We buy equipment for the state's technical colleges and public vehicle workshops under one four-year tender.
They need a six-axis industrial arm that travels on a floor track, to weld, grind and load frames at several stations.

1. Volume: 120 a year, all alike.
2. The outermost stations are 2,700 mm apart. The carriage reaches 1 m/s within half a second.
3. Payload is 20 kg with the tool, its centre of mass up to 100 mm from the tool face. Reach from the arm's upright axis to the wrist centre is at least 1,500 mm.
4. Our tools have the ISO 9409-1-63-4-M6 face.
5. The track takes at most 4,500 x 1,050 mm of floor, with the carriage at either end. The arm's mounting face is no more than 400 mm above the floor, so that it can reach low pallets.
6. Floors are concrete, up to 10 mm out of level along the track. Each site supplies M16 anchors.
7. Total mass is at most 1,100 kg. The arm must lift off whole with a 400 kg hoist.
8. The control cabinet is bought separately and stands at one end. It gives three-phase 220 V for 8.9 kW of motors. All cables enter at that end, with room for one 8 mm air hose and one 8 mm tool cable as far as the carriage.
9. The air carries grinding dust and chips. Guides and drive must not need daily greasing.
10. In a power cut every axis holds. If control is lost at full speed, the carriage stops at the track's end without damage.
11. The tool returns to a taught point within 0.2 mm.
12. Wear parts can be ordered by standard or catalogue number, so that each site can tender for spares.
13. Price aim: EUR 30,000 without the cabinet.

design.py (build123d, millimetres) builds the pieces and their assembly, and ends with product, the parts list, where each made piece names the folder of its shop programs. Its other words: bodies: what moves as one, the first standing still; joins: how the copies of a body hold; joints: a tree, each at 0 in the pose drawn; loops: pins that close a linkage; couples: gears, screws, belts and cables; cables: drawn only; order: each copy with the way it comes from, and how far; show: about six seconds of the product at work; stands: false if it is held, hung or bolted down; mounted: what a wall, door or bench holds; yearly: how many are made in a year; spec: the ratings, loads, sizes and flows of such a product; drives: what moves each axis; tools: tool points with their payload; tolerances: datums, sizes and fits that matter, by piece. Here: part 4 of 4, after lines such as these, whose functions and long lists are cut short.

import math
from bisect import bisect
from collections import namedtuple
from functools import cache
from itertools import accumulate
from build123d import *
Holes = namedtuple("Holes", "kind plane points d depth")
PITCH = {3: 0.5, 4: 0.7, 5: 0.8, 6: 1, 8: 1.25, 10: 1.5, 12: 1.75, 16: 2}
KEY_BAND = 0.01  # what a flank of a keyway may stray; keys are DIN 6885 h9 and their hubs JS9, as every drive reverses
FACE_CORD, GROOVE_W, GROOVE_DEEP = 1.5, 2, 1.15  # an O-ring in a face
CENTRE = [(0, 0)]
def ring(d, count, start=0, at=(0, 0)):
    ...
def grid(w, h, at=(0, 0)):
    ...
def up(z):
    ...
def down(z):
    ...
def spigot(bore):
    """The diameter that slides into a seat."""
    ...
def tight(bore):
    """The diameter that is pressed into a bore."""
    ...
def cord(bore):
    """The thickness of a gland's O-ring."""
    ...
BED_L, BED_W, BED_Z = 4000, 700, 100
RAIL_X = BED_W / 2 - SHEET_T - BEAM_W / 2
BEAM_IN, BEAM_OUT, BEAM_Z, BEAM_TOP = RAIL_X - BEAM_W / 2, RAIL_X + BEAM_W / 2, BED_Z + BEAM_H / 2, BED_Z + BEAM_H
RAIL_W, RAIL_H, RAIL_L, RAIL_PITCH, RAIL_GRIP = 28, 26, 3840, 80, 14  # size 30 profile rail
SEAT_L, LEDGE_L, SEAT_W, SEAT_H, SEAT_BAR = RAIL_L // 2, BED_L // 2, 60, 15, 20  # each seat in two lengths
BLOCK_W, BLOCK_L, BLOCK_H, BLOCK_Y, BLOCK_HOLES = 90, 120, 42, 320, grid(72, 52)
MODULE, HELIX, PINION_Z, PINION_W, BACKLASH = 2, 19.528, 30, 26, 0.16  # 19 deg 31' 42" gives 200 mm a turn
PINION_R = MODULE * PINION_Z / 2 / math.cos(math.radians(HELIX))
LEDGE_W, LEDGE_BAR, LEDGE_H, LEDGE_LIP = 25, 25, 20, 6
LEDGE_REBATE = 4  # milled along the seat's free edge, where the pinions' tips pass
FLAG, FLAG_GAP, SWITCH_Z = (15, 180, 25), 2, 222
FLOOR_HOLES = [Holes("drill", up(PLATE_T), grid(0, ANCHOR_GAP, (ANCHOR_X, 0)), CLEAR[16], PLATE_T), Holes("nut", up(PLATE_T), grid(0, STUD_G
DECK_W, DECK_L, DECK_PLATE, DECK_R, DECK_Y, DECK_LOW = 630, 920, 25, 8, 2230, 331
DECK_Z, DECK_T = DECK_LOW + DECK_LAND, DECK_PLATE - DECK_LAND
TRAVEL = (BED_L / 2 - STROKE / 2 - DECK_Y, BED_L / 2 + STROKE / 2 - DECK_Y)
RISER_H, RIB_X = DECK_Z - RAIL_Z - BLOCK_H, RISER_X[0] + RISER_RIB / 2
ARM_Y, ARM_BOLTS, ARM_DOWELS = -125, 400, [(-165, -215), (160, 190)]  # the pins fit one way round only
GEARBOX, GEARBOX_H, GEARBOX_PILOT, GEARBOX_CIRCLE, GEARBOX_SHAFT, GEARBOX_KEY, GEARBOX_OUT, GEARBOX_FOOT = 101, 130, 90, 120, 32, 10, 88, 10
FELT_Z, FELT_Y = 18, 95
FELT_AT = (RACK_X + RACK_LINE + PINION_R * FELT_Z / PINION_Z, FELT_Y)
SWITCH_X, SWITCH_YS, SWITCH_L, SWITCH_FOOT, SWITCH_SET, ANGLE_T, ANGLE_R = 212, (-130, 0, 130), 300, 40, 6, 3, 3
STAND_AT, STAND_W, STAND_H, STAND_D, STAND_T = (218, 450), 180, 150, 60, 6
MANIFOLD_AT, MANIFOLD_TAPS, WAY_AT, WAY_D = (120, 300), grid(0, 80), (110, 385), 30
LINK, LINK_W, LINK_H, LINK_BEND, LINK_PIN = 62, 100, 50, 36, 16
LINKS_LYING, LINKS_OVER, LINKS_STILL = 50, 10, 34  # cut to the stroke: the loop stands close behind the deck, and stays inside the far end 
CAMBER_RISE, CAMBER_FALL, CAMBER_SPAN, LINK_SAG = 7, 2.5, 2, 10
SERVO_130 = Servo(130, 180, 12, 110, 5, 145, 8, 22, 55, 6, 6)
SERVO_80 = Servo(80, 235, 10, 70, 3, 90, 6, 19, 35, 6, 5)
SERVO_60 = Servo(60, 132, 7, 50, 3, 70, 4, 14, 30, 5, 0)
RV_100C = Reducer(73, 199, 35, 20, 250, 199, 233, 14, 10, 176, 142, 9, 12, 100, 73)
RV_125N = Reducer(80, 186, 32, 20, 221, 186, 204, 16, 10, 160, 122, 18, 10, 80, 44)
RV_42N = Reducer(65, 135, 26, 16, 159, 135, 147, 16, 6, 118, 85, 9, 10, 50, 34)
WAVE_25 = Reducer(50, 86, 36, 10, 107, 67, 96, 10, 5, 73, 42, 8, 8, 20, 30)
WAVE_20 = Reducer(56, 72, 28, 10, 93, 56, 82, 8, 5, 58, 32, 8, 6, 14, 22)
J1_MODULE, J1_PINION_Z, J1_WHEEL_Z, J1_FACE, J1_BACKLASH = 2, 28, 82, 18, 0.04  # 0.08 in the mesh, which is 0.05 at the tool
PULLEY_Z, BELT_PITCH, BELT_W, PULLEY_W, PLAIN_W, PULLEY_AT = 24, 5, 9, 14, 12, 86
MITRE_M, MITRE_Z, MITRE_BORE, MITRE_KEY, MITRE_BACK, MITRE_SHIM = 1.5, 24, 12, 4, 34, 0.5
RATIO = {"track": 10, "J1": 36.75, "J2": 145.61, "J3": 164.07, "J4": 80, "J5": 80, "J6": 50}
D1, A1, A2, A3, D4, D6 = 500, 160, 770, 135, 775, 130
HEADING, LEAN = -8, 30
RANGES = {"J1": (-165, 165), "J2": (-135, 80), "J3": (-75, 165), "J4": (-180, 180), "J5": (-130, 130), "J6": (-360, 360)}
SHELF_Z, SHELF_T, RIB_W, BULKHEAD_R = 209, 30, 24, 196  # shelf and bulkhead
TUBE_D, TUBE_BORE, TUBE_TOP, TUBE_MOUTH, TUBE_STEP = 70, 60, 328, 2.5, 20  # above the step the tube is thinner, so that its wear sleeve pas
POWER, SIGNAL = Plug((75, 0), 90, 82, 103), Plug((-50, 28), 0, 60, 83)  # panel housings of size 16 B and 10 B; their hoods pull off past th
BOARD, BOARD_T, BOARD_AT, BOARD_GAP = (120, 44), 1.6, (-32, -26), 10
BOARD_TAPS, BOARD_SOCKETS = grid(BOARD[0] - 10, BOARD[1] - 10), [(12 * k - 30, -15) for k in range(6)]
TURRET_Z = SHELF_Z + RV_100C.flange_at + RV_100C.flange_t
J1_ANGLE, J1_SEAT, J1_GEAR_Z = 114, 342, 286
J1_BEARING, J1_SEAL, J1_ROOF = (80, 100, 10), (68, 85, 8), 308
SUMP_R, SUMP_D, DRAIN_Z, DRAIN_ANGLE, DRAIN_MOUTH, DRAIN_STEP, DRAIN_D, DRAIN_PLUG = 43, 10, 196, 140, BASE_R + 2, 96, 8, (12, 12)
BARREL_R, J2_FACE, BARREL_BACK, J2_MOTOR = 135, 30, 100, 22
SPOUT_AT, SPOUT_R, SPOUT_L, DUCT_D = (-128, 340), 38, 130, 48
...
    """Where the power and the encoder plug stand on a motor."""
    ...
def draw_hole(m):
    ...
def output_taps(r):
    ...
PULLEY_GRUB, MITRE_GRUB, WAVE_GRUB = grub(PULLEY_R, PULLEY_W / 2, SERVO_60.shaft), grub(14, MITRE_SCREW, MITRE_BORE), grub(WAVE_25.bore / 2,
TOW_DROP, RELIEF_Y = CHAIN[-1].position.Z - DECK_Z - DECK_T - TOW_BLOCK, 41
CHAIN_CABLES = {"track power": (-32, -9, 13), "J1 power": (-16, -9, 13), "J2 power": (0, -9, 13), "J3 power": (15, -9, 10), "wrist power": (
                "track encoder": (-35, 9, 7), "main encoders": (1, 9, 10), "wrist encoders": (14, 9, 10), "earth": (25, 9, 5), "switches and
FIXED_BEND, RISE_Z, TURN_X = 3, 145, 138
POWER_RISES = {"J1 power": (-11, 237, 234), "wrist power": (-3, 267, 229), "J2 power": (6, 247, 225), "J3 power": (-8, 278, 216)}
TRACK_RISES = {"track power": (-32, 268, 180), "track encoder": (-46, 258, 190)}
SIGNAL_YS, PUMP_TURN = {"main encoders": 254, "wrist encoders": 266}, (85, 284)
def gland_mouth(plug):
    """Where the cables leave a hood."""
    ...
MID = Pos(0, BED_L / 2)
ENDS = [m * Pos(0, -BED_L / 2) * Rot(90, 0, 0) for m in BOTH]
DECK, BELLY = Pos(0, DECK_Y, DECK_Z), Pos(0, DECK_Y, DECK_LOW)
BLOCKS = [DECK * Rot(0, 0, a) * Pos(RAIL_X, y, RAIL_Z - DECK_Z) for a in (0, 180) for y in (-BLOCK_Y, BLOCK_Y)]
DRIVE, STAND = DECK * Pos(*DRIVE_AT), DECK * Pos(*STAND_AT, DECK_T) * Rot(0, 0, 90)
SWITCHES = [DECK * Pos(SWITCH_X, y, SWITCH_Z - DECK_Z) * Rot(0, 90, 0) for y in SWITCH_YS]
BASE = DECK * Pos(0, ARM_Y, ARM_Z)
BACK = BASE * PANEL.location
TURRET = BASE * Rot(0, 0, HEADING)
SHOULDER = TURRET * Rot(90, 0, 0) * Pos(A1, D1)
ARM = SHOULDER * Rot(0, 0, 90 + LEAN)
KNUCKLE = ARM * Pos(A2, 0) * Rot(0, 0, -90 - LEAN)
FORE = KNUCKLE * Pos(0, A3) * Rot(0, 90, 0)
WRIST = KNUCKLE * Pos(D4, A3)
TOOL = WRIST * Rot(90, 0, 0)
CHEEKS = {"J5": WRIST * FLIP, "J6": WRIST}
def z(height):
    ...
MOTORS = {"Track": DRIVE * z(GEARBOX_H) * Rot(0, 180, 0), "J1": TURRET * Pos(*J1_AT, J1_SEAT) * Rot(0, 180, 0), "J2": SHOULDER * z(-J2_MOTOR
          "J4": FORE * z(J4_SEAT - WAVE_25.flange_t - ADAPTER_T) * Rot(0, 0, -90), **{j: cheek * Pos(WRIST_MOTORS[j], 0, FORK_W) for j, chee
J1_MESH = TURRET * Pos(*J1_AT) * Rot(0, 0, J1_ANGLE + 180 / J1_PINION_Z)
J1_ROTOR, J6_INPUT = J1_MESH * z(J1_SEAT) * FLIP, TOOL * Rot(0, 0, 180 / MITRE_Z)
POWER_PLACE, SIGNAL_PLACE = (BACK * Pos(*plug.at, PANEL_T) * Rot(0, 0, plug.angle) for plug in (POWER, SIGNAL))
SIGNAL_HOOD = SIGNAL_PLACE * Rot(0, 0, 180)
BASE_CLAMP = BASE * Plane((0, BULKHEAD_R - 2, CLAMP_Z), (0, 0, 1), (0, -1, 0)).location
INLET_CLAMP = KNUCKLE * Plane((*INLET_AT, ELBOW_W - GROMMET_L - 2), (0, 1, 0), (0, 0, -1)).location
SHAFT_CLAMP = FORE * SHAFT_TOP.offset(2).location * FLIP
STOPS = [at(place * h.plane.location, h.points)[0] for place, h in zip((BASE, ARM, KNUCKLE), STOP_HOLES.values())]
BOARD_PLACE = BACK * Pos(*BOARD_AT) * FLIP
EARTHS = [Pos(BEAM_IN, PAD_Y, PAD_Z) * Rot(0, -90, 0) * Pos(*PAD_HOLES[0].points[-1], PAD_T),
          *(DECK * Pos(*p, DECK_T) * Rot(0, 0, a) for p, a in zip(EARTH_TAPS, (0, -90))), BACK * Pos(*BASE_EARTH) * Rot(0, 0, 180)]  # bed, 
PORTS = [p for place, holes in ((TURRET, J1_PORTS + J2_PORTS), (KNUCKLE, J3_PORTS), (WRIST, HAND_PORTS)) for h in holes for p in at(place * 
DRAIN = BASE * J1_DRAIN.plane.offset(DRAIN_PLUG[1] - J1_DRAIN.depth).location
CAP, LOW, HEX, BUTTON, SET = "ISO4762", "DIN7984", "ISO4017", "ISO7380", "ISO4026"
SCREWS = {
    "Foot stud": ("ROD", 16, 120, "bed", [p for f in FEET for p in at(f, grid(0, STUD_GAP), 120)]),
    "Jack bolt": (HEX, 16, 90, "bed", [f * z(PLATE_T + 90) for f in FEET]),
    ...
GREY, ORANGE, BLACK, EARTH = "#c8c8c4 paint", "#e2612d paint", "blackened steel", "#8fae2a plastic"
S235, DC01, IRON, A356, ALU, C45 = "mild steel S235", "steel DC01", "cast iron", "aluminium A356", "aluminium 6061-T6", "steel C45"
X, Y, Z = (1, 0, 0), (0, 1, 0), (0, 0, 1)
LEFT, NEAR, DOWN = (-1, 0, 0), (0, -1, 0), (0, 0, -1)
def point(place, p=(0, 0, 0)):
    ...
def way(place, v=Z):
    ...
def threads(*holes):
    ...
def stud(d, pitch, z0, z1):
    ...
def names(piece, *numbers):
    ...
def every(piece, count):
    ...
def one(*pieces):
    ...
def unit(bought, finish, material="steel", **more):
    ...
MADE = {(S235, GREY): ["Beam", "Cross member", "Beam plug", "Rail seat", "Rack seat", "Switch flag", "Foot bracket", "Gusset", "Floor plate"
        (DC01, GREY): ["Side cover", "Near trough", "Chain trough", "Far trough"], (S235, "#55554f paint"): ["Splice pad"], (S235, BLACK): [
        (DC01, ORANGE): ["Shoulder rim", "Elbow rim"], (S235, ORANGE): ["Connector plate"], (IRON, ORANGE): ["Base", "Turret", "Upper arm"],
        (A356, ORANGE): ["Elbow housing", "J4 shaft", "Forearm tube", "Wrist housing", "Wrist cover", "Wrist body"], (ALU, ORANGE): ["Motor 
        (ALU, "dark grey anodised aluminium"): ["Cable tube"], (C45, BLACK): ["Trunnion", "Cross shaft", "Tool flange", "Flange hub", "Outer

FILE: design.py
SERVOS = {"Track": (SERVO_130, "1.68 kW 8 N m, 24 N m peak, 3500 rpm", 16, 9500), "J1": (SERVO_130, "2 kW 9.55 N m, 28.6 N m peak, 3500 rpm", 16, 10000), "J2": (SERVO_130, "3 kW 9.55 N m, 24 N m peak, 5000 rpm", 16, 10000),
          "J3": (SERVO_80, "1 kW 3.18 N m, 9.55 N m peak, 5000 rpm", 4, 4000), **{j: (SERVO_60, "400 W 1.27 N m, 3.8 N m peak, 6000 rpm", 1.5, 1700) for j in ("J4", "J5", "J6")}}
REDUCERS = {"J1": (RV_100C, "hollow cycloidal reducer RV-100C 36.75:1 with centre gear, main bearings and seal", "centre gear", (9000, 10500, 3300)),
            "J2": (RV_125N, "cycloidal reducer RV-125N 145.61:1 with main bearings and seal", "input gear", (6000, 7900, 550)),
            "J3": (RV_42N, "cycloidal reducer RV-42N 164.07:1 with main bearings and seal", "input gear", (2600, 3700, 250)),
            "J4": (WAVE_25, "strain wave reducer CSG-25-80-2UH size 25 80:1 with crossed roller bearing and seal", "wave generator", (700, 650, 150)),
            "J5": (WAVE_25, "strain wave reducer CSG-25-80-2UJ size 25 80:1 with input shaft, crossed roller bearing and seals", "wave generator", (700, 650, 200)),
            "J6": (WAVE_20, "strain wave reducer CSG-20-50-2UJ size 20 50:1 with input shaft, crossed roller bearing and seals", "wave generator", (520, 420, 160))}
GUIDE, OILER = "profile rail HGR30 size 30 with HGW30HC blocks", "felt lubricating pinion, module 2, 18 teeth, left hand, on its axle"
PLANETARY, PUMP = "planetary gearbox size 100, 10:1, 5 arcmin", "oil pump 24 V 20 W with 1 l tank and timer"
ENERGY_CHAIN = "cable chain 36 x 80, R100, with shelves, end brackets and strain relief"
POWER_PLUG = "modular rectangular connector size 16 B, 9 poles 40 A, 24 poles 10 A and earth, keyed and latched, side entry"
SIGNAL_PLUG = "rectangular connector size 10 B, 42 poles 10 A, screened, keyed and latched, side entry"
O_RINGS = {"Tube": TUBE_D, "J1 output": RV_100C.pilot, "J1 case": RV_100C.back, "J2 case": RV_125N.back, "Turret motor": SERVO_130.pilot, "J3 case": RV_42N.back, "J3 motor": SERVO_80.pilot,
           "J4 case": WAVE_25.back, "J4 motor": SERVO_60.pilot, "Trunnion": TRUNNION_D, "J6 case": WAVE_20.back}
DRY = ("Foot stud", "Jack bolt", "Mesh screw", "Earth screw")  # locked by nuts or toothed washers

pieces = {
    **{name: {"folder": name.lower().replace(" ", "_"), "material": material, "finish": finish} for (material, finish), group in MADE.items() for name in group},
    "Floor plate": {"folder": "floor_plate", "material": S235, "finish": GREY, "threads": threads(*FLOOR_HOLES)},
    "Painted pad": {"folder": "splice_pad", "material": S235, "finish": GREY},
    **{name: {"bought": f"{standard} M{d}x{length}" + " with thread lock" * (name not in DRY), "finish": "zinc steel" if standard in (HEX, "ROD") else BLACK}
       | ({"material": "steel", "threads": stud(d, PITCH[d], 0, -length)} if standard == LOW else {}) for name, (standard, d, length, _, _) in SCREWS.items()},
    **{name: {"bought": size, "finish": BLACK} for name, size in {"Stud lock nut": "ISO4032 M16", "Foot nut": "ISO4032 M16", "Foot washer": "ISO7089 M16", "Base washer": "ISO7089 M16", "Gearbox plate washer": "ISO7089 M10",
                                                                  "Mesh lock nut": "ISO4032 M8", "Chain anchor nut": "ISO4032 M6", "Switch nut": "ISO4035 M12x1", "Base dowel": "ISO2338 12x30", "Rack dowel": "ISO2338 6x36",
                                                                  "Deck dowel": "ISO2338 10x40", "Forearm dowel": "ISO2338 6x12", "Flange dowel": "ISO2338 4x12"}.items()},
    **{f"{name} O-ring": {"bought": f"ORING {d}x{cord(d)}", "finish": "black rubber", "material": "rubber NBR"} for name, d in O_RINGS.items()},
    **{f"{j} {part}": unit(f"AC servo motor 220 V {rating}, with absolute encoder and 24 V brake {brake} N m", finish, grams=round(grams * share), threads=threads(*holes))
       for j, (m, rating, brake, grams) in SERVOS.items() for part, finish, share, holes in (("motor", "black paint", 0.75, []), ("rotor", "steel", 0.25, draw_hole(m)))},
    **{f"{j} {part}": unit(name, ORANGE if (j, part) == ("J6", "reducer case") else "steel", grams=g, threads=threads(*holes)) for j, (r, name, first, grams) in REDUCERS.items()
       for part, g, holes in zip(("reducer case", "reducer output", first), grams, ([], [output_taps(r)], [WAVE_GRUB] if j == "J4" else []))},
    **{f"{j} bearing {part}": unit(f"deep groove ball bearing {size}", "steel") for j, size in (("J1", "6816 80x100x10"), ("J4", "6920-2RS 100x140x20"), ("J5", "6816-2RS 80x100x10")) for part in ("inner", "outer")},
    "Cross bearing inner": {"bought": "BEARING 6902"}, "Cross bearing outer": {"bought": "BEARING 6902"},  # the sealed kind, 6902-2RS
    "J5 output O-ring": {"bought": f"ORING {J5_GROOVE.d}x{FACE_CORD}", "finish": "black rubber", "material": "rubber NBR"},
    **{f"{name} key": unit(f"parallel key DIN 6885 A {w}x{w}x{length}", "steel") for name, (_, w, length, _, _) in KEYS.items()},
    "Mitre shim": unit("shim rings DIN 988 12x18, 0.5 nominal, picked for 0.05 to 0.1 of backlash", "steel"), "Cross shaft washer": unit("shaft end washer 4.3x20x1.5", BLACK),
    "Stop pad": unit("stop buffer 40x32, steel core with a 5 mm polyurethane jacket", "black plastic", grams=120),
    "Circlip": unit("circlip DIN 472 28x1.2", BLACK, "spring steel", flexible=True),
    "Grease plug": unit("socket screw plug M8, coated with sealant", BLACK, threads=stud(8, PITCH[8], 0, -8)),
    "Drain plug": unit(f"socket screw plug M{J1_DRAIN.d}, coated with sealant", BLACK, threads=stud(J1_DRAIN.d, PITCH[J1_DRAIN.d], 0, -DRAIN_PLUG[1])),
    "Earth terminal": unit("earth ring terminal M8, 6 mm2, with toothed washer", "tin", "copper"),
    "J1 lip seal": unit("shaft seal 68x85x7", "black rubber", "rubber NBR"), "J4 lip seal": unit("axial lip seal V-120A", "black rubber", "rubber NBR"),
    "J6 lip seal": unit("shaft seal DIN 3760 A 20x30x7, FKM", "black rubber", "rubber FKM"),
    **{name: unit(f"stainless wear sleeve for {d} mm shafts, {SLEEVE_T} mm wall, mounting flange taken off", "steel") for name, d in (("Tube wear sleeve", J1_SEAL[0]), ("Wrist wear sleeve", J6_SEAL[0]))},
    "Guide rail": unit(GUIDE, "#7c7c78 steel"), "Guide block": unit(GUIDE, "steel", grams=1440, threads=threads(BLOCK_TAPS)),
    "Rack": unit("helical rack 24x24x1000, module 2, right hand, hardened and ground", BLACK), "Track pinion": unit("helical pinion, module 2, 30 teeth, left hand, hardened and ground", BLACK),
    "Gearbox case": unit(PLANETARY, "aluminium", grams=5000, threads=threads(GEARBOX_TAPS)), "Gearbox output": unit(PLANETARY, "steel", grams=2200, threads=threads(GEARBOX_DRAW)), "Gearbox sun": unit(PLANETARY, "steel", grams=500),
    "Pinion washer": unit("shaft end washer 13x44x8", BLACK), "J1 pinion washer": unit("shaft end washer 6.4x28x3", BLACK),
    "Felt pinion axle": unit(OILER, "steel", threads=stud(10, PITCH[10], 0, 12)), "Felt pinion": unit(OILER, "grey felt", "felt"),
    "Buffer": unit("polyurethane block buffer 90x32x75 between steel back and face plates, 200 J at 30 mm", "black plastic", "polyurethane", grams=500),
    **{name: unit(ENERGY_CHAIN, "black plastic", "PA6-GF30") for name in ("Chain anchor", "Chain link", "Chain tow end")},
    "Proximity switch": unit("inductive proximity switch M12, 4 mm, 24 V PNP, normally closed", "nickel", "brass", grams=30, threads=stud(12, 1, 0, -50)),
    "Oil manifold": unit("five-way oil metering manifold", "brass", "brass"),
    "Oil pump": unit(PUMP, "black plastic", "PA6-GF30", grams=1400), "Oil tank": unit(PUMP, "#b3a6ae plastic", "PA6", grams=250), "Pump timer": unit(PUMP, "#8f8482 plastic", "ABS", grams=300),
    "Eye bolt": unit("eye bolt DIN 580 M12", "zinc steel", threads=stud(12, PITCH[12], 0, -20)),
    "Panel socket": unit(SIGNAL_PLUG, "dark grey paint", "aluminium", grams=180), "Plug hood": unit(SIGNAL_PLUG, "dark grey paint", "aluminium", grams=220),
    "Power socket": unit(POWER_PLUG, "dark grey paint", "aluminium", grams=260), "Power plug hood": unit(POWER_PLUG, "dark grey paint", "aluminium", grams=330),
    "Board post": unit("hexagon spacer M3x10, tapped through", "brass", "brass", threads=threads(Holes("nut", up(BOARD_GAP), CENTRE, 3, BOARD_GAP))),
    "Diamond pin": unit("diamond locating pin 12x30, hardened", BLACK), "Flange diamond pin": unit("stepped diamond locating pin, head 4x5, shank 5x5, hardened", BLACK),
    "Cable clamp": unit("split cable clamp grommet 60, for 12 leads", "black rubber", "rubber NBR"),
    **{name: unit(f"split cable grommet {d}, for 4 leads", "black rubber", "rubber NBR") for name, d in (("Turret grommet", DUCT_D), ("Elbow grommet", OUTLET_D), ("Shaft grommet", OUTLET_D))},
    "Inlet clamp": unit(f"split cable clamp grommet {DUCT_D}, for 8 leads", "black rubber", "rubber NBR"),
    "Conduit cuff": unit("conduit grommet NW36", "black rubber", "rubber NBR"),
    **{name: unit(f"timing pulley 24-5M-09 {kind} flanges, bore 14", "aluminium", "aluminium", threads=threads(PULLEY_GRUB)) for name, kind in (("Pulley", "with"), ("Plain pulley", "without"))},
    **{f"{j} belt": unit(f"toothed belt HTD {PULLEY_Z * BELT_PITCH - 2 * x}-5M-09", "black rubber", "rubber CR") for j, x in WRIST_MOTORS.items()},
    "Mitre gear": unit("spiral mitre gear, module 1.5, 24 teeth, hardened, one of a lapped pair", BLACK, threads=threads(MITRE_GRUB)),
}


def link_body(k):
    return "bed" if k < LINKS_STILL else f"chain link {k + 1}"


bodies = {
    "bed": [],
    "carriage": one("Deck", "Chain tow end", "Gearbox plate", "Adjusting block", "Mesh lock nut", "Gearbox case", "Track motor", "Felt pinion axle", "Switch bracket", "Oil manifold", "Pump bracket", "Oil pump", "Oil tank",
                    "Pump timer", "Base", "Connector plate", "Battery board", "Cable tube", "Tube wear sleeve", "Cable clamp", "J1 reducer output", "Base dowel", "Diamond pin", "Tube O-ring", "J1 output O-ring",
                    "Tow block", "Panel socket", "Plug hood", "Power socket", "Power plug hood", "Stop pad", "Stop screw", "Drain plug")
    + names("Earth terminal", 2, 3, 4) + names("Earth screw", 2, 3, 4)
    + [n for piece, count in {"Guide block": 4, "Riser": 2, "Striker": 4, "Deck dowel": 2, "Gearbox plate washer": 4, "Proximity switch": 3, "Switch nut": 6, "Bracket wing": 2, "Base washer": 4, "Eye bolt": 4,
                              "Board post": 4}.items() for n in every(piece, count)],
    "turret": one("Turret", "J1 reducer case", "J1 bearing outer", "J1 lip seal", "J1 motor", "J2 reducer case", "J2 motor", "Conduit cuff", "Turret grommet", "J1 case O-ring", "J2 case O-ring")
    + every("Turret motor O-ring", 2) + every("Grease plug", 4),
    "upper arm": one("Upper arm", "J2 reducer output", "J3 reducer output", "Shoulder rim", "Elbow rim") + ["Stop pad-2", "Stop screw-2"],
    "elbow": one("Elbow housing", "J3 reducer case", "J3 motor", "J4 reducer case", "Motor adapter", "J4 motor", "J4 bearing outer", "Elbow grommet", "Inlet clamp",
                 "J3 case O-ring", "J3 motor O-ring", "J4 case O-ring", "J4 motor O-ring") + ["Conduit cuff-2", "Stop pad-3", "Stop screw-3"] + names("Grease plug", 5, 6),
    "forearm": one("J4 shaft", "J4 reducer output", "J4 bearing inner", "Forearm tube", "Wrist housing", "J5 motor", "J6 motor", "J5 belt", "J6 belt", "J5 reducer case", "J5 bearing outer", "Bearing retainer")
    + one("J4 lip seal", "Shaft grommet", "Pressure ring") + every("Forearm dowel", 2) + every("Wrist cover", 2) + every("Motor plate", 2),
    "wrist": one("Wrist body", "J5 reducer output", "Trunnion", "J5 bearing inner", "Outer spacer", "J6 reducer case", "Circlip", "Trunnion O-ring", "J6 case O-ring", "J5 output O-ring", "J6 lip seal")
    + ["Pressure ring-2"] + every("Cross bearing outer", 2) + names("Grease plug", 7, 8),
    "flange": one("Tool flange", "Flange hub", "J6 reducer output", "Flange dowel", "Flange diamond pin"),
    "pinion": one("Gearbox output", "Track pinion", "Pinion washer"), "felt pinion": one("Felt pinion"), "Track rotor": one("Track rotor", "Gearbox sun"),
    "J1 centre gear": one("J1 centre gear", "J1 bearing inner"), "J1 rotor": one("J1 rotor", "J1 pinion", "J1 pinion washer"),
    "J2 rotor": one("J2 rotor", "J2 input gear"), "J3 rotor": one("J3 rotor", "J3 input gear"), "J4 rotor": one("J4 rotor", "J4 wave generator"),
    "J5 rotor": ["J5 rotor-1", "Pulley-1", "Pulley set screw-1"], "J5 input": ["J5 wave generator-1", "Plain pulley-1", "Pulley set screw-2"], "J6 rotor": ["J6 rotor-1", "Pulley-2", "Pulley set screw-3"],
    "cross shaft": one("Cross shaft", "Inner spacer", "Wrist wear sleeve", "Middle spacer", "Mitre gear", "Mitre shim", "Mitre key", "Pulley key", "Mitre set screw", "Cross shaft washer")
    + ["Plain pulley-2", "Pulley set screw-4"] + every("Cross bearing inner", 2),
    "J6 input": ["J6 wave generator-1", "Mitre gear-2", "Mitre shim-2", "Mitre key-2", "Mitre set screw-2"],
    **{link_body(k): [f"Chain link-{k + 1}"] for k in range(LINKS_STILL, LINKS)},
}
for name, (_, _, _, owner, places) in SCREWS.items():
    if owner:
        bodies[owner] += every(name, len(places))

joins = [
    *[[f"Cross member-{k}", beam, "weld"] for k in range(1, 6) for beam in every("Beam", 2)],
    *[[f"Beam plug-{k}", f"Beam-{beam}", "weld"] for k, beam in enumerate((2, 1, 1, 2), 1)],
    *[[f"{piece}-{k + 1}", f"Beam-{2 * k // count + 1}", "weld"] for piece, count in (("Rail seat", 4), ("Splice pad", 4), ("Painted pad", 8), ("Foot bracket", 10), ("Gusset", 20)) for k in range(count)],
    *[[f"Gusset-{k + 1}", f"Foot bracket-{k // 2 + 1}", "weld"] for k in range(20)],
    *[[n, on, "weld"] for piece, on in (("Rack seat", "Beam-2"), ("Switch flag", "Beam-1"), ("Bracket wing", "Pump bracket-1")) for n in every(piece, 2)],
    *[[n, "Deck-1", "press"] for n in one("Base dowel", "Diamond pin")],
    *[[n, "Riser-2", "press"] for n in every("Deck dowel", 2)], *[[n, "Flange hub-1", "press"] for n in one("Flange dowel", "Flange diamond pin")],
    ["Forearm dowel-1", "J4 shaft-1", "press"], ["Forearm dowel-2", "Wrist housing-1", "press"],
    *[[f"Rack dowel-{k + 1}", f"Rack seat-{k // 4 + 1}", "press"] for k in range(8)],
    *[[a, b, "linked"] for a, b in zip(["Chain anchor-1", *every("Chain link", LINKS_STILL)], every("Chain link", LINKS_STILL))],  # hinged like the rest, but they never lift off the trough
    # Inner rings are pressed on first; outer rings slide into their seats, where their balls, the retainer or the circlip keep them.
    *[[*one(a, b), "press"] for a, b in (("J1 bearing inner", "J1 centre gear"), ("J4 bearing inner", "J4 shaft"), ("J5 bearing inner", "Trunnion"), ("J1 lip seal", "Turret"), ("J4 lip seal", "J4 shaft"), ("J6 lip seal", "Trunnion"), ("Tube wear sleeve", "Cable tube"), ("Wrist wear sleeve", "Inner spacer"),
                                         ("Cable clamp", "Base"), ("Inlet clamp", "Elbow housing"), ("Shaft grommet", "J4 shaft"), ("Turret grommet", "Turret"), ("Elbow grommet", "Elbow housing"), ("Conduit cuff", "Turret"))],
    ["Conduit cuff-2", "Elbow housing-1", "press"], *[[n, "Cross shaft-1", "press"] for n in every("Cross bearing inner", 2)], ["Circlip-1", "Trunnion-1", "snap"],
]


def hinge(name, on, moves, place, **more):
    return {"name": name, "type": "hinge", "on": on, "moves": moves, "at": point(place), "axis": way(place), **more}


def about(posed, low, high):
    return [low - posed, high - posed]


# The ranges are the controller's; the track's buffers and the stops of J1 to J3 stand beyond them
joints = [
    {"name": "track", "type": "slide", "on": "bed", "moves": "carriage", "at": point(BLOCKS[0], (0, 0, RAIL_H)), "axis": Y, "range": TRAVEL},
    hinge("J1", "carriage", "turret", TURRET * z(TURRET_Z), range=about(90 + HEADING, *RANGES["J1"])),
    hinge("J2", "turret", "upper arm", SHOULDER * z(J2_FACE), range=about(LEAN, *RANGES["J2"])),
    hinge("J3", "upper arm", "elbow", KNUCKLE * z(J3_FACE), range=about(-LEAN, *RANGES["J3"])),
    hinge("J4", "elbow", "forearm", FORE * z(J4_SEAT), range=about(0, *RANGES["J4"])),
    hinge("J5", "forearm", "wrist", WRIST, range=about(-90, *RANGES["J5"])),
    hinge("J6", "wrist", "flange", TOOL * z(J6_OUT), range=about(0, *RANGES["J6"])),
    *[hinge(name, on, name, place) for name, on, place in (
        ("pinion", "carriage", DRIVE), ("felt pinion", "carriage", DECK * Pos(*FELT_AT, MESH_Z)), ("Track rotor", "carriage", DRIVE * z(GEARBOX_H)), ("J1 centre gear", "turret", TURRET * z(J1_ROOF)),
        ("J1 rotor", "turret", J1_MESH * z(J1_SEAT)), ("J2 rotor", "turret", MOTORS["J2"]), ("J3 rotor", "elbow", MOTORS["J3"]), ("J4 rotor", "elbow", MOTORS["J4"]),
        ("J5 input", "forearm", CHEEKS["J5"] * z(FORK_W)), ("J5 rotor", "forearm", MOTORS["J5"]), ("J6 input", "wrist", TOOL * z(J6_SEAT)), ("cross shaft", "wrist", WRIST * z(HAND_W)), ("J6 rotor", "forearm", MOTORS["J6"]))],
    *[hinge(f"chain pin {k}", link_body(k - 1), link_body(k), CHAIN[k] * Rot(0, 90, 0), range=about(chain_bend(k), -LINK_SAG * (k > LINKS_STILL), LINK_BEND), limp=True)
      for k in range(LINKS_STILL, LINKS)],  # the first lies in the trough, and can only lift
]


def geared(follows, drive, ratio, a, b, **more):
    return {"follows": follows, "drive": drive, "ratio": ratio, "between": [a, b], **more}


couples = [
    geared("pinion", "track", math.degrees(1 / PINION_R), "Track pinion-1", "Rack-3"),
    geared("felt pinion", "track", math.degrees(1 / PINION_R) * PINION_Z / FELT_Z, "Felt pinion-1", "Rack-3"),
    geared("Track rotor", "pinion", RATIO["track"], "Gearbox sun-1", "Gearbox output-1", unit=True),
    geared("J1 centre gear", "J1", RATIO["J1"], "J1 centre gear-1", "J1 reducer case-1", unit=True),
    geared("J1 rotor", "J1 centre gear", -J1_WHEEL_Z / J1_PINION_Z, "J1 pinion-1", "J1 centre gear-1"),
    geared("J2 rotor", "J2", RATIO["J2"], "J2 input gear-1", "J2 reducer output-1", unit=True),
    geared("J3 rotor", "J3", -RATIO["J3"], "J3 input gear-1", "J3 reducer case-1", unit=True),
    geared("J4 rotor", "J4", -RATIO["J4"], "J4 wave generator-1", "J4 reducer output-1", unit=True),
    geared("J5 input", "J5", RATIO["J5"], "J5 wave generator-1", "J5 reducer output-1", unit=True),
    {"follows": "J5 rotor", "drive": "J5 input", "between": ["Pulley-1", "Plain pulley-1"], "belt": "J5 belt-1"},
    geared("J6 input", "J6", -RATIO["J6"], "J6 wave generator-1", "J6 reducer output-1", unit=True),
    geared("cross shaft", "J6 input", -1, "Mitre gear-1", "Mitre gear-2"),
    {"follows": "J6 rotor", "drive": "cross shaft", "between": ["Pulley-2", "Plain pulley-2"], "belt": "J6 belt-1"},  # it also turns once with each turn of J5
]


def put(copies, place, v=Z, travel=150):
    return {"put": [copies] if isinstance(copies, str) else copies, "from": way(place, v), "travel": travel}


def driven(name, *numbers, sunk=10):
    """The steps that drive these screws, each along its own axis."""
    _, _, length, _, places = SCREWS[name]
    ways = {}
    for n in numbers or range(1, len(places) + 1):
        ways.setdefault(tuple(way(places[n - 1])), []).append(f"{name}-{n}")
    return [{"put": copies, "from": v, "travel": length + sunk} for v, copies in ways.items()]


def led_in(copy, place, lift, out):
    """Brought in from the side, then along the place's axis."""
    return {"put": [copy], "path": [list((place * Pos(*v)).position - place.position) for v in ((0, 0, lift), out)]}


def aside(name, place, v, travel, *steps):
    return [{"group": name, "steps": list(steps)}, put(f"@{name}", place, v, travel)]


def first(*copies):
    return {"put": list(copies)}


def motor(j):
    return one(f"{j} motor", f"{j} rotor")


def reducer(j, *more):
    return one(f"{j} reducer case", f"{j} reducer output", *more)


def bearing(j, n=1):
    return [f"{j} bearing inner-{n}", f"{j} bearing outer-{n}"]


weldment = [
    first("Beam-1"), put(every("Cross member", 5), MID, LEFT), put("Beam-2", MID, LEFT), put(names("Beam plug", 1, 2), MID, NEAR), put(names("Beam plug", 3, 4), MID, Y),
    put(names("Rail seat", 1, 3), MID), put(names("Rail seat", 2, 4), MID), put("Rack seat-1", MID, X), put("Rack seat-2", MID, X), put(every("Switch flag", 2), MID, LEFT),
    put(names("Splice pad", 1, 2) + names("Painted pad", 5, 7), MID, X), put(names("Splice pad", 3, 4) + names("Painted pad", 1, 3), MID, LEFT),
    put(names("Painted pad", 2, 4, 6, 8) + every("Foot bracket", 10), MID, DOWN, 50), put(every("Gusset", 20), MID, Z, 200)]
deck = [
    first("Deck-1"), put(one("Base dowel", "Diamond pin"), DECK), put(one("Gearbox plate", "Adjusting block", "Switch bracket", "Oil manifold"), DECK, DOWN), put(every("Gearbox plate washer", 4), DECK),
    *driven("Gearbox plate screw"), *driven("Adjusting block screw"), *driven("Switch bracket screw"), *driven("Manifold screw"), put("Mesh lock nut-1", DECK, X, 30), *driven("Mesh screw"),
    put(every("Proximity switch", 3), DECK, X), put(names("Switch nut", 1, 3, 5), DECK, X), put(names("Switch nut", 2, 4, 6), DECK, LEFT, 50),
    put(one("Gearbox case", "Gearbox output", "Gearbox sun"), DECK), *driven("Gearbox screw"), put(motor("Track"), DECK), *driven("Track motor screw"),
    put("Track pinion-1", DECK, DOWN), put("Pinion washer-1", DECK, DOWN), *driven("Pinion screw"), put(one("Felt pinion axle", "Felt pinion"), DECK, DOWN)]
panel = [
    first("Connector plate-1"), put(one("Panel socket", "Power socket"), BACK), *driven("Socket screw"), put(every("Board post", 4), BACK, DOWN), *driven("Post screw"), put("Battery board-1", BACK, DOWN), *driven("Board screw")]
elbow = [
    first("Elbow housing-1"), put("J3 case O-ring-1", KNUCKLE), put(reducer("J3"), KNUCKLE), *driven("J3 case screw"), put("J3 motor O-ring-1", KNUCKLE, DOWN),
    *aside("J3 drive", KNUCKLE, DOWN, 300, first(*motor("J3")), put("J3 input gear-1", KNUCKLE), *driven("J3 draw screw")), *driven("J3 motor screw"),
    put(reducer("J4"), FORE, DOWN), put("J4 case O-ring-1", FORE, DOWN), put("Motor adapter-1", FORE, DOWN), *driven("J4 case screw"), put("J4 motor O-ring-1", FORE, DOWN),
    *aside("J4 drive", FORE, DOWN, 150, first(*motor("J4")), put("J4 wave generator-1", FORE), *driven("J4 set screw")), *driven("J4 motor screw"),
    *aside("J4 spindle", FORE, Z, 300, first("J4 shaft-1"), put("Forearm dowel-1", FORE), put("J4 lip seal-1", FORE, DOWN, 300), put(bearing("J4"), FORE, DOWN, 300), put("Shaft grommet-1", FORE, Y)),
    put("Pressure ring-1", FORE, Z, 300), *driven("J4 output screw"), put("Inlet clamp-1", KNUCKLE), put("Conduit cuff-2", KNUCKLE), put("Elbow grommet-1", KNUCKLE, DOWN)]
cross_shaft = [
    first("Trunnion-1"), put("J6 lip seal-1", WRIST),
    *aside("spindle", WRIST, DOWN, 100, first("Cross shaft-1"), put(bearing("Cross"), WRIST), put(one("Outer spacer", "Middle spacer"), WRIST), put(bearing("Cross", 2), WRIST)),
    put("Circlip-1", WRIST, DOWN), put("Mitre shim-1", WRIST, DOWN), put("Mitre key-1", WRIST, X), put("Mitre gear-1", WRIST, DOWN), *driven("Mitre set screw", 1)]
forearm = [
    first("Wrist housing-1"), put("Forearm dowel-2", FORE, DOWN), put("Forearm tube-1", FORE, DOWN), *driven("Neck screw"), put("Wrist body-1", FORE), put("J5 output O-ring-1", WRIST, DOWN),
    put(reducer("J5", "J5 wave generator"), WRIST, DOWN), *driven("J5 case screw"), put("Pressure ring-2", WRIST), *driven("J5 output screw"), put("Trunnion O-ring-1", WRIST),
    *aside("trunnion", WRIST, Z, 100, *cross_shaft), *driven("Trunnion screw"), put(bearing("J5"), WRIST), put("Bearing retainer-1", WRIST), *driven("Retainer screw"), *aside("spacer", WRIST, Z, 150, first("Inner spacer-1"), put("Wrist wear sleeve-1", WRIST, DOWN)),
    put("Pulley key-1", WRIST, X, 30), put("J6 case O-ring-1", TOOL),
    *aside("J6 gear", TOOL, Z, 100, first(*reducer("J6", "J6 wave generator")), put("Mitre shim-2", TOOL, DOWN), put("Mitre key-2", J6_INPUT, X), put("Mitre gear-2", TOOL, DOWN), *driven("Mitre set screw", 2)),
    *driven("J6 case screw"), *aside("hub", TOOL, Z, 50, first("Flange hub-1"), put("Flange dowel-1", TOOL, DOWN), put("Flange diamond pin-1", TOOL)), *driven("J6 output screw"),
    put("Tool flange-1", TOOL), *driven("Tool flange screw"),
    *[step for n, (j, cheek) in enumerate(CHEEKS.items(), 1) for step in aside(f"{j} drive", cheek, Z, 160, first(*motor(j)), put(f"Motor plate-{n}", cheek), *driven(f"{j} motor screw"))],
    *driven("Motor plate screw"), put(one("Pulley", "Plain pulley"), WRIST, DOWN), put(["Pulley-2", "Plain pulley-2"], WRIST),
    put("Cross shaft washer-1", WRIST), *driven("Cross shaft screw"), *driven("Pulley set screw"),
    {"put": one("J5 belt", "J6 belt"), "in_place": "wound"}]  # with its motor slid in, each endless belt is hung round the flanged pulley and pushed onto the plain one

arm = [
    first("Turret-1"), put("J1 lip seal-1", BASE, DOWN), put("J1 case O-ring-1", BASE, DOWN),
    # The reducer's centre gear comes loose: it stands on the anvil to take its bearing, and only then goes into the reducer
    *aside("J1 gear", BASE, DOWN, 150, first(*reducer("J1")), *aside("centre gear", BASE, Z, 100, first("J1 centre gear-1"), put(bearing("J1"), BASE))), *driven("J1 case screw"),
    put("J1 output O-ring-1", BASE, DOWN), put("Base-1", BASE, DOWN), *driven("J1 output screw"), put("Tube O-ring-1", BASE, DOWN, 250), *aside("cable tube", BASE, DOWN, 350, first("Cable tube-1"), put("Tube wear sleeve-1", BASE)), *driven("Cable tube screw"),
    put("Cable clamp-1", BASE, Y, 250), put(every("Eye bolt", 4), BASE, Z, 40), put("Turret motor O-ring-1", BASE, Z, 350), put("Turret motor O-ring-2", SHOULDER, DOWN, 250),
    *aside("J1 drive", BASE, Z, 350, first(*motor("J1")), put("J1 pinion-1", BASE, DOWN), put("J1 pinion washer-1", BASE, DOWN), *driven("J1 draw screw")), *driven("J1 motor screw"),
    put("J2 case O-ring-1", SHOULDER), put(reducer("J2"), SHOULDER), *driven("J2 case screw"),
    *aside("J2 drive", SHOULDER, DOWN, 250, first(*motor("J2")), put("J2 input gear-1", SHOULDER), *driven("J2 draw screw")), *driven("J2 motor screw"),
    put("Upper arm-1", ARM), *driven("J2 output screw"), *aside("elbow", ARM, DOWN, 150, *elbow), *driven("J3 output screw"), *aside("forearm", FORE, Z, 100, *forearm),
    *[led_in(f"Forearm screw-{k}", FORE, 70, p) for k, p in enumerate(ring(600, 8), 1)],
    *[put(f"Grease plug-{k}", port, Z, 20) for k, port in enumerate(PORTS, 1)], put("Drain plug-1", DRAIN, Z, 20), put("Turret grommet-1", SHOULDER, Z, 200),
    put("Conduit cuff-1", SHOULDER), put(one("Shoulder rim", "Elbow rim"), ARM), *driven("Rim screw"), put("Wrist cover-1", WRIST, DOWN), put("Wrist cover-2", WRIST), *driven("Wrist cover screw"),
    *[put(f"Stop pad-{k}", place, Z, 60) for k, place in enumerate(STOPS, 1)], *driven("Stop screw", sunk=20), *aside("panel", BACK, Z, 100, *panel), *driven("Connector plate screw"),
    put("Earth terminal-4", BACK, Z, 30), *driven("Earth screw", 4)]
order = [
    first(*every("Floor plate", 10)), *driven("Foot stud"), put(every("Stud lock nut", 20), MID), *aside("weldment", MID, Z, 100, *weldment), *driven("Jack bolt"),
    put(every("Foot washer", 20), MID), put(every("Foot nut", 20), MID), put(every("Guide rail", 2), MID), *driven("Rail screw"),
    put(names("Rack", 1, 3), MID), put(names("Rack", 2, 4), MID), *driven("Rack screw"), put(every("Rack dowel", 8), MID), put("Near trough-1", MID), put("Chain trough-1", MID), put("Far trough-1", MID), *driven("Trough screw"),
    put("Chain anchor-1", MID), *driven("Chain anchor screw"), put(every("Chain anchor nut", 2), MID, DOWN, 30),
    *[{"put": [n], "in_place": "opened"} for n in every("Chain link", LINKS_LYING)],  # the side plates spring open over the pins
    put(names("Guide block", 1, 4), MID, NEAR, BED_L / 2), put(names("Guide block", 2, 3), MID, Y, BED_L / 2),
    *[step for n in (1, 2) for step in aside(f"riser {n}", MID, Z, 150, first(f"Riser-{n}"), put(names("Striker", 2 * n - 1, 2 * n), MID, DOWN), *driven("Striker screw", *range(4 * n - 3, 4 * n + 1), sunk=20))],
    *driven("Block screw"),
    {"group": "deck", "steps": deck}, {"put": ["@deck"], "path": [[6, 0, 0], [0, 0, 200]]}, put(every("Deck dowel", 2), DECK), *driven("Deck screw", sunk=20),
    put("Tow block-1", DECK), put("Chain tow end-1", DECK), *driven("Chain tow screw"),
    *[{"put": [n], "in_place": "opened"} for n in every("Chain link", LINKS)[LINKS_LYING:]],
    *aside("pump bracket", DECK, Z, 100, first("Pump bracket-1"), put(every("Bracket wing", 2), DECK, Z, 200)), *driven("Pump bracket screw"),
    put(one("Oil pump", "Oil tank", "Pump timer"), DECK), *driven("Pump screw"), put("Side cover-1", MID, X), put("Side cover-2", MID, LEFT), *driven("Cover screw"),
    *[step for n, end in enumerate(ENDS, 1) for step in aside(f"end {n}", end, Z, 100, first(f"End plate-{n}"), put(names("Buffer", 2 * n - 1, 2 * n), end, DOWN), *driven("Buffer screw", *range(4 * n - 3, 4 * n + 1)))],
    *driven("End plate screw"), *aside("arm", BASE, Z, 300, *arm),
    *[led_in(f"{piece}-{k}", BASE, 60, (2 * x, 0)) for piece in ("Base washer", "Base bolt") for k, (x, _) in enumerate(grid(ARM_BOLTS, ARM_BOLTS), 1)],
    *[put(f"Earth terminal-{k}", place, Z, 30) for k, place in enumerate(EARTHS[:3], 1)], *driven("Earth screw", 1, 2, 3), put(one("Plug hood", "Power plug hood"), BACK, Z, 30)]


def via(owner, place, p, v):
    return [owner, point(place, p), way(place, v)]


def cable(d, *through, finish="black rubber"):
    return {"d": d, "finish": finish, "through": list(through)}


def bundle(stations, a=0, b=0):
    """One lead of a bundle, a across and b above its middle line. A station: body, place, point, heading, across."""
    return [via(owner, place, Vector(p) + Vector(s) * a + Vector(v).normalized().cross(Vector(s)) * b, v) for owner, place, p, v, s in stations]


def on_deck(p, v):
    return via("carriage", DECK, p, v)


def socket(j, k):
    return sockets(SERVOS[j][0])[k]


def in_chain(name, *onward, start=()):
    x, h, d = CHAIN_CABLES[name]
    links = [via(link_body(k), CHAIN[k], (x, LINK / 2, h), Y) for k in range(LINKS_STILL - 1, LINKS)]
    return cable(d, *start, via("bed", CHAIN[0], (x, -RELIEF_Y, h), Y), *links, via("carriage", CHAIN[-1], (x, RELIEF_Y, h), Y), *onward)


def over_deck(place, p):
    """A point of a place, about the middle of the deck."""
    return Vector(point(DECK.inverse() * place, p))


SIGNALS_Z, EARTH_LUG = over_deck(CHAIN[-1], (0, 0, CHAIN_CABLES["earth"][1])).Z, over_deck(EARTHS[1], LUG_END)


def laid(name, y, *knees):
    """A chain cable from the tow end back to y, then by these knees toward the last; it bends on FIXED_BEND diameters at each."""
    x, h, d = CHAIN_CABLES[name]
    start, r = over_deck(CHAIN[-1], (x, RELIEF_Y, h)), FIXED_BEND * d
    line = [start, Vector(start.X, y, start.Z), *map(Vector, knees)]
    for before, knee, after in zip(line, line[1:], line[2:]):
        a, b = (knee - before).normalized(), (after - knee).normalized()
        half = math.radians(a.get_angle(b) / 2)
        leg, inward = r * math.tan(half), (b - a).normalized() * (r / math.cos(half) - r)
        yield from (on_deck(knee - a * leg, a), on_deck(knee + inward, a + b), on_deck(knee + b * leg, b))


def to_power_plug(name, hole, x, y, top):
    """It rises between the hoods, and arches over into its hole of the gland."""
    gland = POWER_PLACE * gland_mouth(POWER).location
    end = over_deck(gland, hole)
    return in_chain(name, *laid(name, y, (x, y, RISE_Z), (x, y, top), (end.X, end.Y, top), end), via("carriage", gland, hole, DOWN))


def to_signal_plug(name, hole, y):
    """It passes under the hood, and turns back into its hole of the gland."""
    gland = SIGNAL_HOOD * gland_mouth(SIGNAL).location
    end = over_deck(gland, hole)
    return in_chain(name, *laid(name, y, (TURN_X, y, SIGNALS_Z), (TURN_X, end.Y, end.Z), end), via("carriage", gland, hole, DOWN))


# From the clamp in the bulkhead the twelve leads lie in one free loop round the base before they rise: J1's 165 degrees twist a metre of torsion cable. Their braided sleeve is left out
CLAMPED = [("carriage", BASE_CLAMP, (0, 0, h), Z, X) for h in (0, GROMMET_L)]
BASE_LOOP = [("carriage", BASE, p, v, Z) for p, v in (((-65, 95, 45), (-0.85, -0.5, -0.2)), ((-130, 0, 30), NEAR), ((0, -135, 30), X), ((130, -55, 30), Y), ((70, 0, 36), (-1, 0, 0.2)))]
UP_J1 = [("turret", TURRET, (0, 0, TUBE_TOP - 16), Z, Y), ("turret", TURRET, (-42, 0, SPOUT_AT[1] + 8), LEFT, Y), ("turret", TURRET, (-88, 0, SPOUT_AT[1] + 6), LEFT, Y)]
CONDUIT = [("turret", TURRET, (SPOUT_AT[0], 10 - SPOUT_L, SPOUT_AT[1]), NEAR, LEFT), ("turret", TURRET, (SPOUT_AT[0], -14 - SPOUT_L, SPOUT_AT[1]), NEAR, LEFT),
           ("turret", TURRET, (-30, -275, 248), (0.88, -0.1, -0.46), NEAR), ("turret", TURRET, (195, -245, 350), (0.3, 0.25, 0.92), NEAR),
           ("upper arm", ARM, (40, 0, 168), (1, 0, -0.28), Z), ("upper arm", ARM, (220, 0, 142), X, Z), ("upper arm", ARM, (580, 0, 158), (1, 0, 0.1), Z), ("upper arm", ARM, (735, 0, 212), (0.75, 0, 0.66), (-0.66, 0, 0.75)),
           ("elbow", KNUCKLE, (8, 108, 310), (0.15, 1, 0), Z), ("elbow", KNUCKLE, (*INLET_AT, 170), DOWN, Y), ("elbow", KNUCKLE, (*INLET_AT, ELBOW_W - 10), DOWN, Y)]
TO_SPOUT = [("turret", TURRET, (SPOUT_AT[0], -42, SPOUT_AT[1]), NEAR, LEFT)]
TO_MOTORS = [("turret", TURRET, (SPOUT_AT[0], GROMMET_Y + GROMMET_L - 3, SPOUT_AT[1]), Y, X), ("turret", TURRET, (SPOUT_AT[0] - 6, 150, 372), (0, 1, 0.3), X)]
TO_OUTLET = [("elbow", KNUCKLE, (100, 210, 0), (0.6, -0.3, -0.75), (0.78, 0, 0.62)), ("elbow", KNUCKLE, (142, 178, -46), (0.5, -0.8, -0.3), X), ("elbow", KNUCKLE, (155, 132, -52), NEAR, X),
             ("elbow", KNUCKLE, (*OUTLET_AT, GROMMET_L / 2 - NOSE_R), DOWN, X)]
GRIPPED = [("elbow", INLET_CLAMP, (0, 0, GROMMET_L), Z, X)]
COIL = [("elbow" if a < 180 * COIL_TURNS else "forearm", KNUCKLE * Pos(COIL_X + COIL_PITCH * a / 360, A3) * Rot(-a, 0, 0), (0, COIL_R, 0), (COIL_PITCH, 0, -2 * math.pi * COIL_R), X)
        for a in range(90, 360 * COIL_TURNS, 90)]
INTO_SHAFT = [("forearm", KNUCKLE, (SHAFT_INLET - 5, A3 + 58, 24), DOWN, X), ("forearm", SHAFT_CLAMP, (0, 0, 3), Z, X), ("forearm", SHAFT_CLAMP, (0, 0, GROMMET_L), Z, X),
              ("forearm", KNUCKLE, (SHAFT_INLET + 32, A3, 0), X, Y)]
TO_WRIST = [("forearm", WRIST, (FORK_NECK - 8, 0, 0), X, Z)]


def lead(j, k):
    """Motor j's power and brake lead (k = 0) or its encoder lead (1), from the panel socket to the motor's."""
    n, large = int(j[1]), j in ("J1", "J2")
    s, t = 8 * k - 4, 8 * (n % 2) - 4
    run = [via("carriage", (POWER_PLACE, SIGNAL_PLACE)[k], (9 * n - 31, 0, -12), DOWN), *bundle(CLAMPED, *in_ring(n, k, CLAMP_R)), *bundle(BASE_LOOP + UP_J1, *in_ring(n, k, 13))]
    run += bundle(TO_MOTORS, *in_square(n, k, TURRET_PITCH)) if large else bundle(TO_SPOUT + CONDUIT + GRIPPED, *in_conduit(n, k))
    if j == "J1":
        run += [via("turret", TURRET, (-95, 245, socket(j, k)[2] * -1 + J1_SEAT - 12), (1, 0, 0.3))]
    if j == "J2":
        run += [via("turret", TURRET, (-20, 225 + s, 372), (1, 0, -0.2)), via("turret", TURRET, (110, 185 + 2 * s, 345), (1, -0.5, 0))]
    if j == "J3":
        run += bundle(TO_OUTLET, *in_square(n, k, ELBOW_PITCH)) + [via("elbow", KNUCKLE, (130, -50, -200 - s), NEAR), via("elbow", KNUCKLE, (55, -122 - 32 * k, -165 - 35 * k), (-1, 0, 0.5))]
    if j == "J4":
        run += bundle(TO_OUTLET, *in_square(n, k, ELBOW_PITCH)) + [via("elbow", KNUCKLE, (70, 115 + s, -112), LEFT), via("elbow", KNUCKLE, (-100, A3 + s, -88), LEFT)]
    if j in CHEEKS:
        run += bundle(COIL, *in_square(n, k, 6.5)) + bundle(INTO_SHAFT, *in_square(n, k, ELBOW_PITCH)) + bundle(TO_WRIST, s, t) + [via("forearm", CHEEKS[j], (-250.5, 26, -4 - 7 * k), Y)]
        run += [via("forearm", CHEEKS[j], (-228, 46, -6 - 7 * k), X)] * (j == "J5") + [via("forearm", CHEEKS[j], (WRIST_MOTORS[j] + socket(j, k)[0], 35, -46), (0, -0.3, -1))]
    owner = "turret" if large else "forearm" if j in CHEEKS else "elbow"
    return cable(LEADS[n, k], *run, via(owner, MOTORS[j], socket(j, k), NEAR))


def oil_line(*through):
    return cable(4, *(on_deck(*p) for p in through), finish="white plastic")


def to_block(s, e):
    """The oil line from the manifold to one guide block."""
    return oil_line(((MANIFOLD_AT[0] + 20 * s, MANIFOLD_AT[1] + 24 * e, -8), (s, 0, 0)), ((MANIFOLD_AT[0] + 60 * s + 8 * e * s, 200, -14), NEAR), ((s * 200, 165 + 5 * e if s > 0 else 45 + 5 * e, -30), (s, 0, 0)),
                    ((s * RAIL_X, (165 if s > 0 else 45) + 70 * e, -32), (0, e, 0)), ((s * RAIL_X, e * (BLOCK_Y - BLOCK_L / 2), -32), (0, e, 0)))


# The chain's cables are drawn from the strain relief at its fixed end; they run on through the end plate's notch to the cabinet
# Supply, all from the cabinet (left out), which holds the main switch and a fuse for each drive and for the 24 V rail:
#   three-phase 220 V servo drives, rated / peak: track 8 / 24 A, J1 10 / 30 A and J2 15 / 38 A on 2.5 mm2; J3 5.5 / 16 A on 1 mm2; J4, J5, J6 2.8 / 8.5 A on 0.5 mm2
#   power plug: J1, J2 and J3 each on a module of three 40 A poles and four 10 A poles, which take the six brakes; the phases of J4 to J6 on a module of twelve 10 A poles
#   24 V 6 A: seven brakes (0.9 A large, 0.35 A small), each from its drive's brake output by a pair in the motor's power lead; oil pump 0.9 A; three switches to PNP inputs
#   5 V 0.15 A from each drive to its encoder; 3.6 V from the battery board, by the encoder socket, keeps the arm's turn counts
#   protective earth, 6 mm2, from the cabinet to the bed, and on from screws of their own to deck and base; a core in each power lead earths its motor and the link that carries it
#   the stop buttons and gate switches act in two channels on the cabinet's safety relay, which cuts all seven drives and drops the brakes
cables = [
    *[in_chain(name, *laid(name, y, (x, y, top), (x, DECK_L / 2, top)), on_deck((-115, 425, 215 + 30 * k), (-1, 0, 0.3)), via("carriage", MOTORS["Track"], socket("Track", k), NEAR))
      for k, (name, (x, y, top)) in enumerate(TRACK_RISES.items())],
    *[to_power_plug(name, hole, *rise) for (name, rise), hole in zip(POWER_RISES.items(), grid(14, 14))],
    *[to_signal_plug(name, hole, y) for (name, y), hole in zip(SIGNAL_YS.items(), grid(0, 11))],
    in_chain("earth", *laid("earth", EARTH_LUG.Y, (TURN_X, EARTH_LUG.Y, SIGNALS_Z), (TURN_X, EARTH_LUG.Y, EARTH_LUG.Z), EARTH_LUG), via("carriage", EARTHS[1], LUG_END, LEFT),
             start=[via("bed", EARTHS[0], LUG_END, X), via("bed", CHAIN[0], (130, -110, 15), LEFT), via("bed", CHAIN[0], (CHAIN_CABLES["earth"][0], -70, CHAIN_CABLES["earth"][1]), Y)]) | {"finish": EARTH},
    cable(CHAIN_CABLES["earth"][2], via("carriage", EARTHS[2], LUG_END, X), via("carriage", EARTHS[3], LUG_END, LEFT), finish=EARTH),
    in_chain("switches and pump", *laid("switches and pump", PUMP_TURN[1], (*PUMP_TURN, SIGNALS_Z), (PUMP_TURN[0], DECK_L / 2, SIGNALS_Z)), on_deck((75, 400, 135), (0.3, 0, 1)), via("carriage", STAND, (-50, 45, 180), NEAR)),
    *[cable(4, via("carriage", STAND, (-62 - 6 * k, 45, 160), Y), on_deck((WAY_AT[0] + 5 * k - 8, WAY_AT[1], 60), DOWN), on_deck((WAY_AT[0] + 5 * k - 8, WAY_AT[1], 0), DOWN), on_deck((100 + 5 * k, 300, -45), NEAR),
            on_deck((110, y + 50, -70), NEAR), via("carriage", SWITCHES[k], (0, 0, BEAM_IN - FLAG[0] - 61 - SWITCH_X), Z)) for k, y in enumerate(SWITCH_YS)],
    cable(4, via("carriage", STAND, (-80, -32, 165), NEAR), on_deck((322, 440, 182), (0.8, 0.5, -0.3)), on_deck((350, 475, 90), DOWN), on_deck((356, 470, -60), DOWN)),
    cable(4, via("carriage", STAND, (-45, -32, 203), NEAR), via("carriage", STAND, (-45, -52, 185), DOWN)),  # timer to pump motor
    oil_line(((STAND_AT[0] - 72, 370, DECK_T + 134), LEFT), ((WAY_AT[0], WAY_AT[1] - 8, 60), DOWN), ((WAY_AT[0], WAY_AT[1] - 8, 0), DOWN), ((175, 340, -24), NEAR), ((MANIFOLD_AT[0] + 20, MANIFOLD_AT[1], -8), LEFT)),
    *[to_block(s, e) for s in (-1, 1) for e in (-1, 1)],
    oil_line(((MANIFOLD_AT[0] - 20, MANIFOLD_AT[1], -8), LEFT), ((30, 180, -14), NEAR), ((FELT_AT[0] + 9, FELT_Y, -25), LEFT)),
    cable(CONDUIT_D, *bundle(CONDUIT), finish="black plastic"),
    *[lead(f"J{n}", k) for n in range(1, 7) for k in (0, 1)],
    *[cable(2, via("carriage", BOARD_PLACE, (*p, BOARD_GAP + 8), Z), via("carriage", SIGNAL_PLACE, (8 * k - 20, -11, -12), Z), finish="red plastic") for k, p in enumerate(BOARD_SOCKETS)],
]

START = [(0, 0, 0, 0, 0, 0, 0), (9, 8, -65, 25, 0, 40, 0)]
SEAM = [START[-1], (-8, -10, -62, 18, 25, 44, 90), (-13.5, -75, -35, 20, 0, 60, 180)]
HOME = [SEAM[-1], (-8, -165, -55, 15, -60, 75, 90), START[0]]


def frames(keys, seconds):
    for a, b in zip(keys, keys[1:]):
        stops = sorted({b[0], *(k for k in range(LINKS_STILL - LINKS_LYING, LINKS_OVER) if min(a[0], b[0]) < k < max(a[0], b[0]))}, reverse=b[0] < a[0])
        for rolled in stops:
            t = (rolled - a[0]) / (b[0] - a[0])
            move = {"track": 2 * LINK * rolled, **{f"J{n}": round(a[n] + (b[n] - a[n]) * t * t * (3 - 2 * t), 1) for n in range(1, 7)}}
            move |= {f"chain pin {k}": chain_bend(k, rolled) - chain_bend(k) for k in range(LINKS_STILL, LINKS) if k not in CAMBERED}
            yield {"move": move, "seconds": seconds, "steady": True}


def bored(*holes, mouth=None, position=0.05):
    """The fitted bores; mouth is the face where one that is bored from the other side comes out."""
    return [{"at": point(h.plane.location, (*p, -h.depth / 2)), "d": h.d, "size": "H7", "position": 0.06 if h.kind == "ream" else position}
            for h in holes if h.kind in ("seat", "gland", "ream") and h.plane != mouth for p in h.points]


def fit(d, height, size, **more):
    return {"at": [0, -d / 2, height], "size": size, **more}


def level(x, y, height, within):
    return {"at": [x, y, height], "place": within}


def flanks(d, key, height):
    """Both sides of a keyway."""
    return [level(d / 2 + key / 5, s * key / 2, height, KEY_BAND) for s in (-1, 1)]

FITS = {
    "Deck": bored(*DECK_HOLES), "Gearbox plate": bored(*MOUNT_HOLES), "Base": bored(*BASE_HOLES), "Turret": bored(*TURRET_HOLES, mouth=J2_REAR),
    "Upper arm": bored(*UPPER_HOLES, position=0.1),  # each pilot takes a reducer of its own; the controller is given the length between them as measured
    "Elbow housing": bored(*ELBOW_HOLES, mouth=down(J3_MOTOR)), "Wrist housing": bored(*FORK_HOLES), "Motor adapter": bored(*ADAPTER_GLANDS),
    "Wrist body": [*bored(*HAND_HOLES), level(0, HAND_R - 8, HAND_W, 0.05), level(0, -J6_SEAT, HAND_NOSE - 18, 0.05)],
    "Rail seat": [level(0, 0, SEAT_H, 0.02), level(RAIL_W / 2, 0, SEAT_H + 2, 0.02)], "Rack seat": [level(LEDGE_W - LEDGE_REBATE - 2, 0, LEDGE_H, 0.02), level(LEDGE_LIP, 0, LEDGE_H + 2, 0.02)],
    "Riser": [*bored(*RISER_HOLES), level(RIB_X, 0, RISER_H, 0.02)],
    "J4 shaft": [*bored(*SHAFT_HOLES), fit(tight(J4_BEARING[0]), J4_BEARING_X + 10, "h6", ra=0.8), fit(WAVE_25.pilot, J4_OUT + 3, "H7"), fit(FORE_PILOT, SHAFT_FLANGE[1] - 2, "H7")],
    "Forearm tube": [*bored(*FORE_HOLES), fit(spigot(FORE_PILOT), SHAFT_FLANGE[1] - 1.5, "h6"), fit(spigot(NECK_PILOT), FORE_END + 2, "h6")],
    "Trunnion": [fit(tight(J5_BEARING[0]), FORK_W - 5, "h6", ra=0.8), fit(spigot(TRUNNION_D), HAND_W - 8, "h6"), fit(J6_BEARING[1], HAND_W, "H7", ra=0.8), level(0, 13, TRUNNION_SEAT, 0.03),
                 fit(J6_SEAL[1], FORK_W + J6_SEAL[2] / 2, "H8")],
    "Cross shaft": [fit(JOURNAL_D, HAND_W, "h6", ra=0.8), fit(spigot(MITRE_BORE), MITRE_SCREW, "js6"), fit(spigot(SERVO_60.shaft), PULLEY_AT + 5, "js6"), fit(spigot(J6_BEARING[0]), TRUNNION_TOP, "js6")],
    "Inner spacer": [fit(INNER_SPACER[0], INNER_SPACER[2] / 2, "H7"), fit(INNER_SPACER[1], INNER_SPACER[2] / 2, "h8")],
    **{name: [level(0, (bore + outside) / 4, length, 0.02)] for name, (bore, outside, length) in (("Outer spacer", OUTER_SPACER), ("Middle spacer", MIDDLE_SPACER))},
    "Cable tube": [fit(spigot(TUBE_D), TUBE_STEP / 2, "h7"), fit(J1_SEAL[0], TUBE_TOP - SHELF_Z, "h8")], "J1 pinion": [fit(SERVO_130.shaft, J1_FACE, "H6"), *flanks(SERVO_130.shaft, SERVO_130.key, J1_FACE)],
    "Flange hub": [*bored(*HUB_HOLES), fit(spigot(HUB_D), HUB_T / 2, "h6"), fit(WAVE_20.pilot, HUB_T / 2, "H7")],
    "Tool flange": [*bored(*TOOL_HOLES), fit(TOOL_RECESS, TOOL_T - 3, "H7"), fit(TOOL_D, TOOL_T / 2, "h8"), fit(HUB_D, HUB_T / 2, "H7")],
}

product = {
    "name": "Robot floor track (seventh axis) with six-axis industrial arm",
    "yearly": 120,
    "pieces": pieces, "bodies": bodies, "joins": joins, "joints": joints, "couples": couples, "order": order, "cables": cables,
    "loops": [{"between": [link_body(LINKS - 1), "carriage"], "at": point(CHAIN[-1]), "axis": X}],
    "drives": [{"joint": joint, "by": motor(joint.capitalize()), "rated": rated, "peak": peak, "speed": speed, "brake": True, **({"with": "J5"} if joint == "J6" else {})} for joint, rated, peak, speed in (
        ("track", 2300, 6500, 1000), ("J1", 820, 2400, 170), ("J2", 1180, 2900, 160), ("J3", 410, 1000, 180), ("J4", 72, 175, 330), ("J5", 70, 175, 360), ("J6", 33, 73, 600))],
    "tools": [{"on": "Tool flange-1", "at": point(TOOL, (0, 0, D6)), "payload_kg": 20}],
    "show": [*frames(START, 0.18), *frames(SEAM, 0.18), *frames(HOME, 0.2)],
    "tolerances": {**{piece: {"general": "ISO 2768-mK", "features": features} for piece, features in FITS.items()}, "together": [["Deck", "Riser"]]},
    "stands": False, "mounted": every("Floor plate", 10),  # by two M16 anchors each, which the site supplies and which are not drawn
    "spec": {"grams": 950000, "volts": 220, "watts": 8900},
}
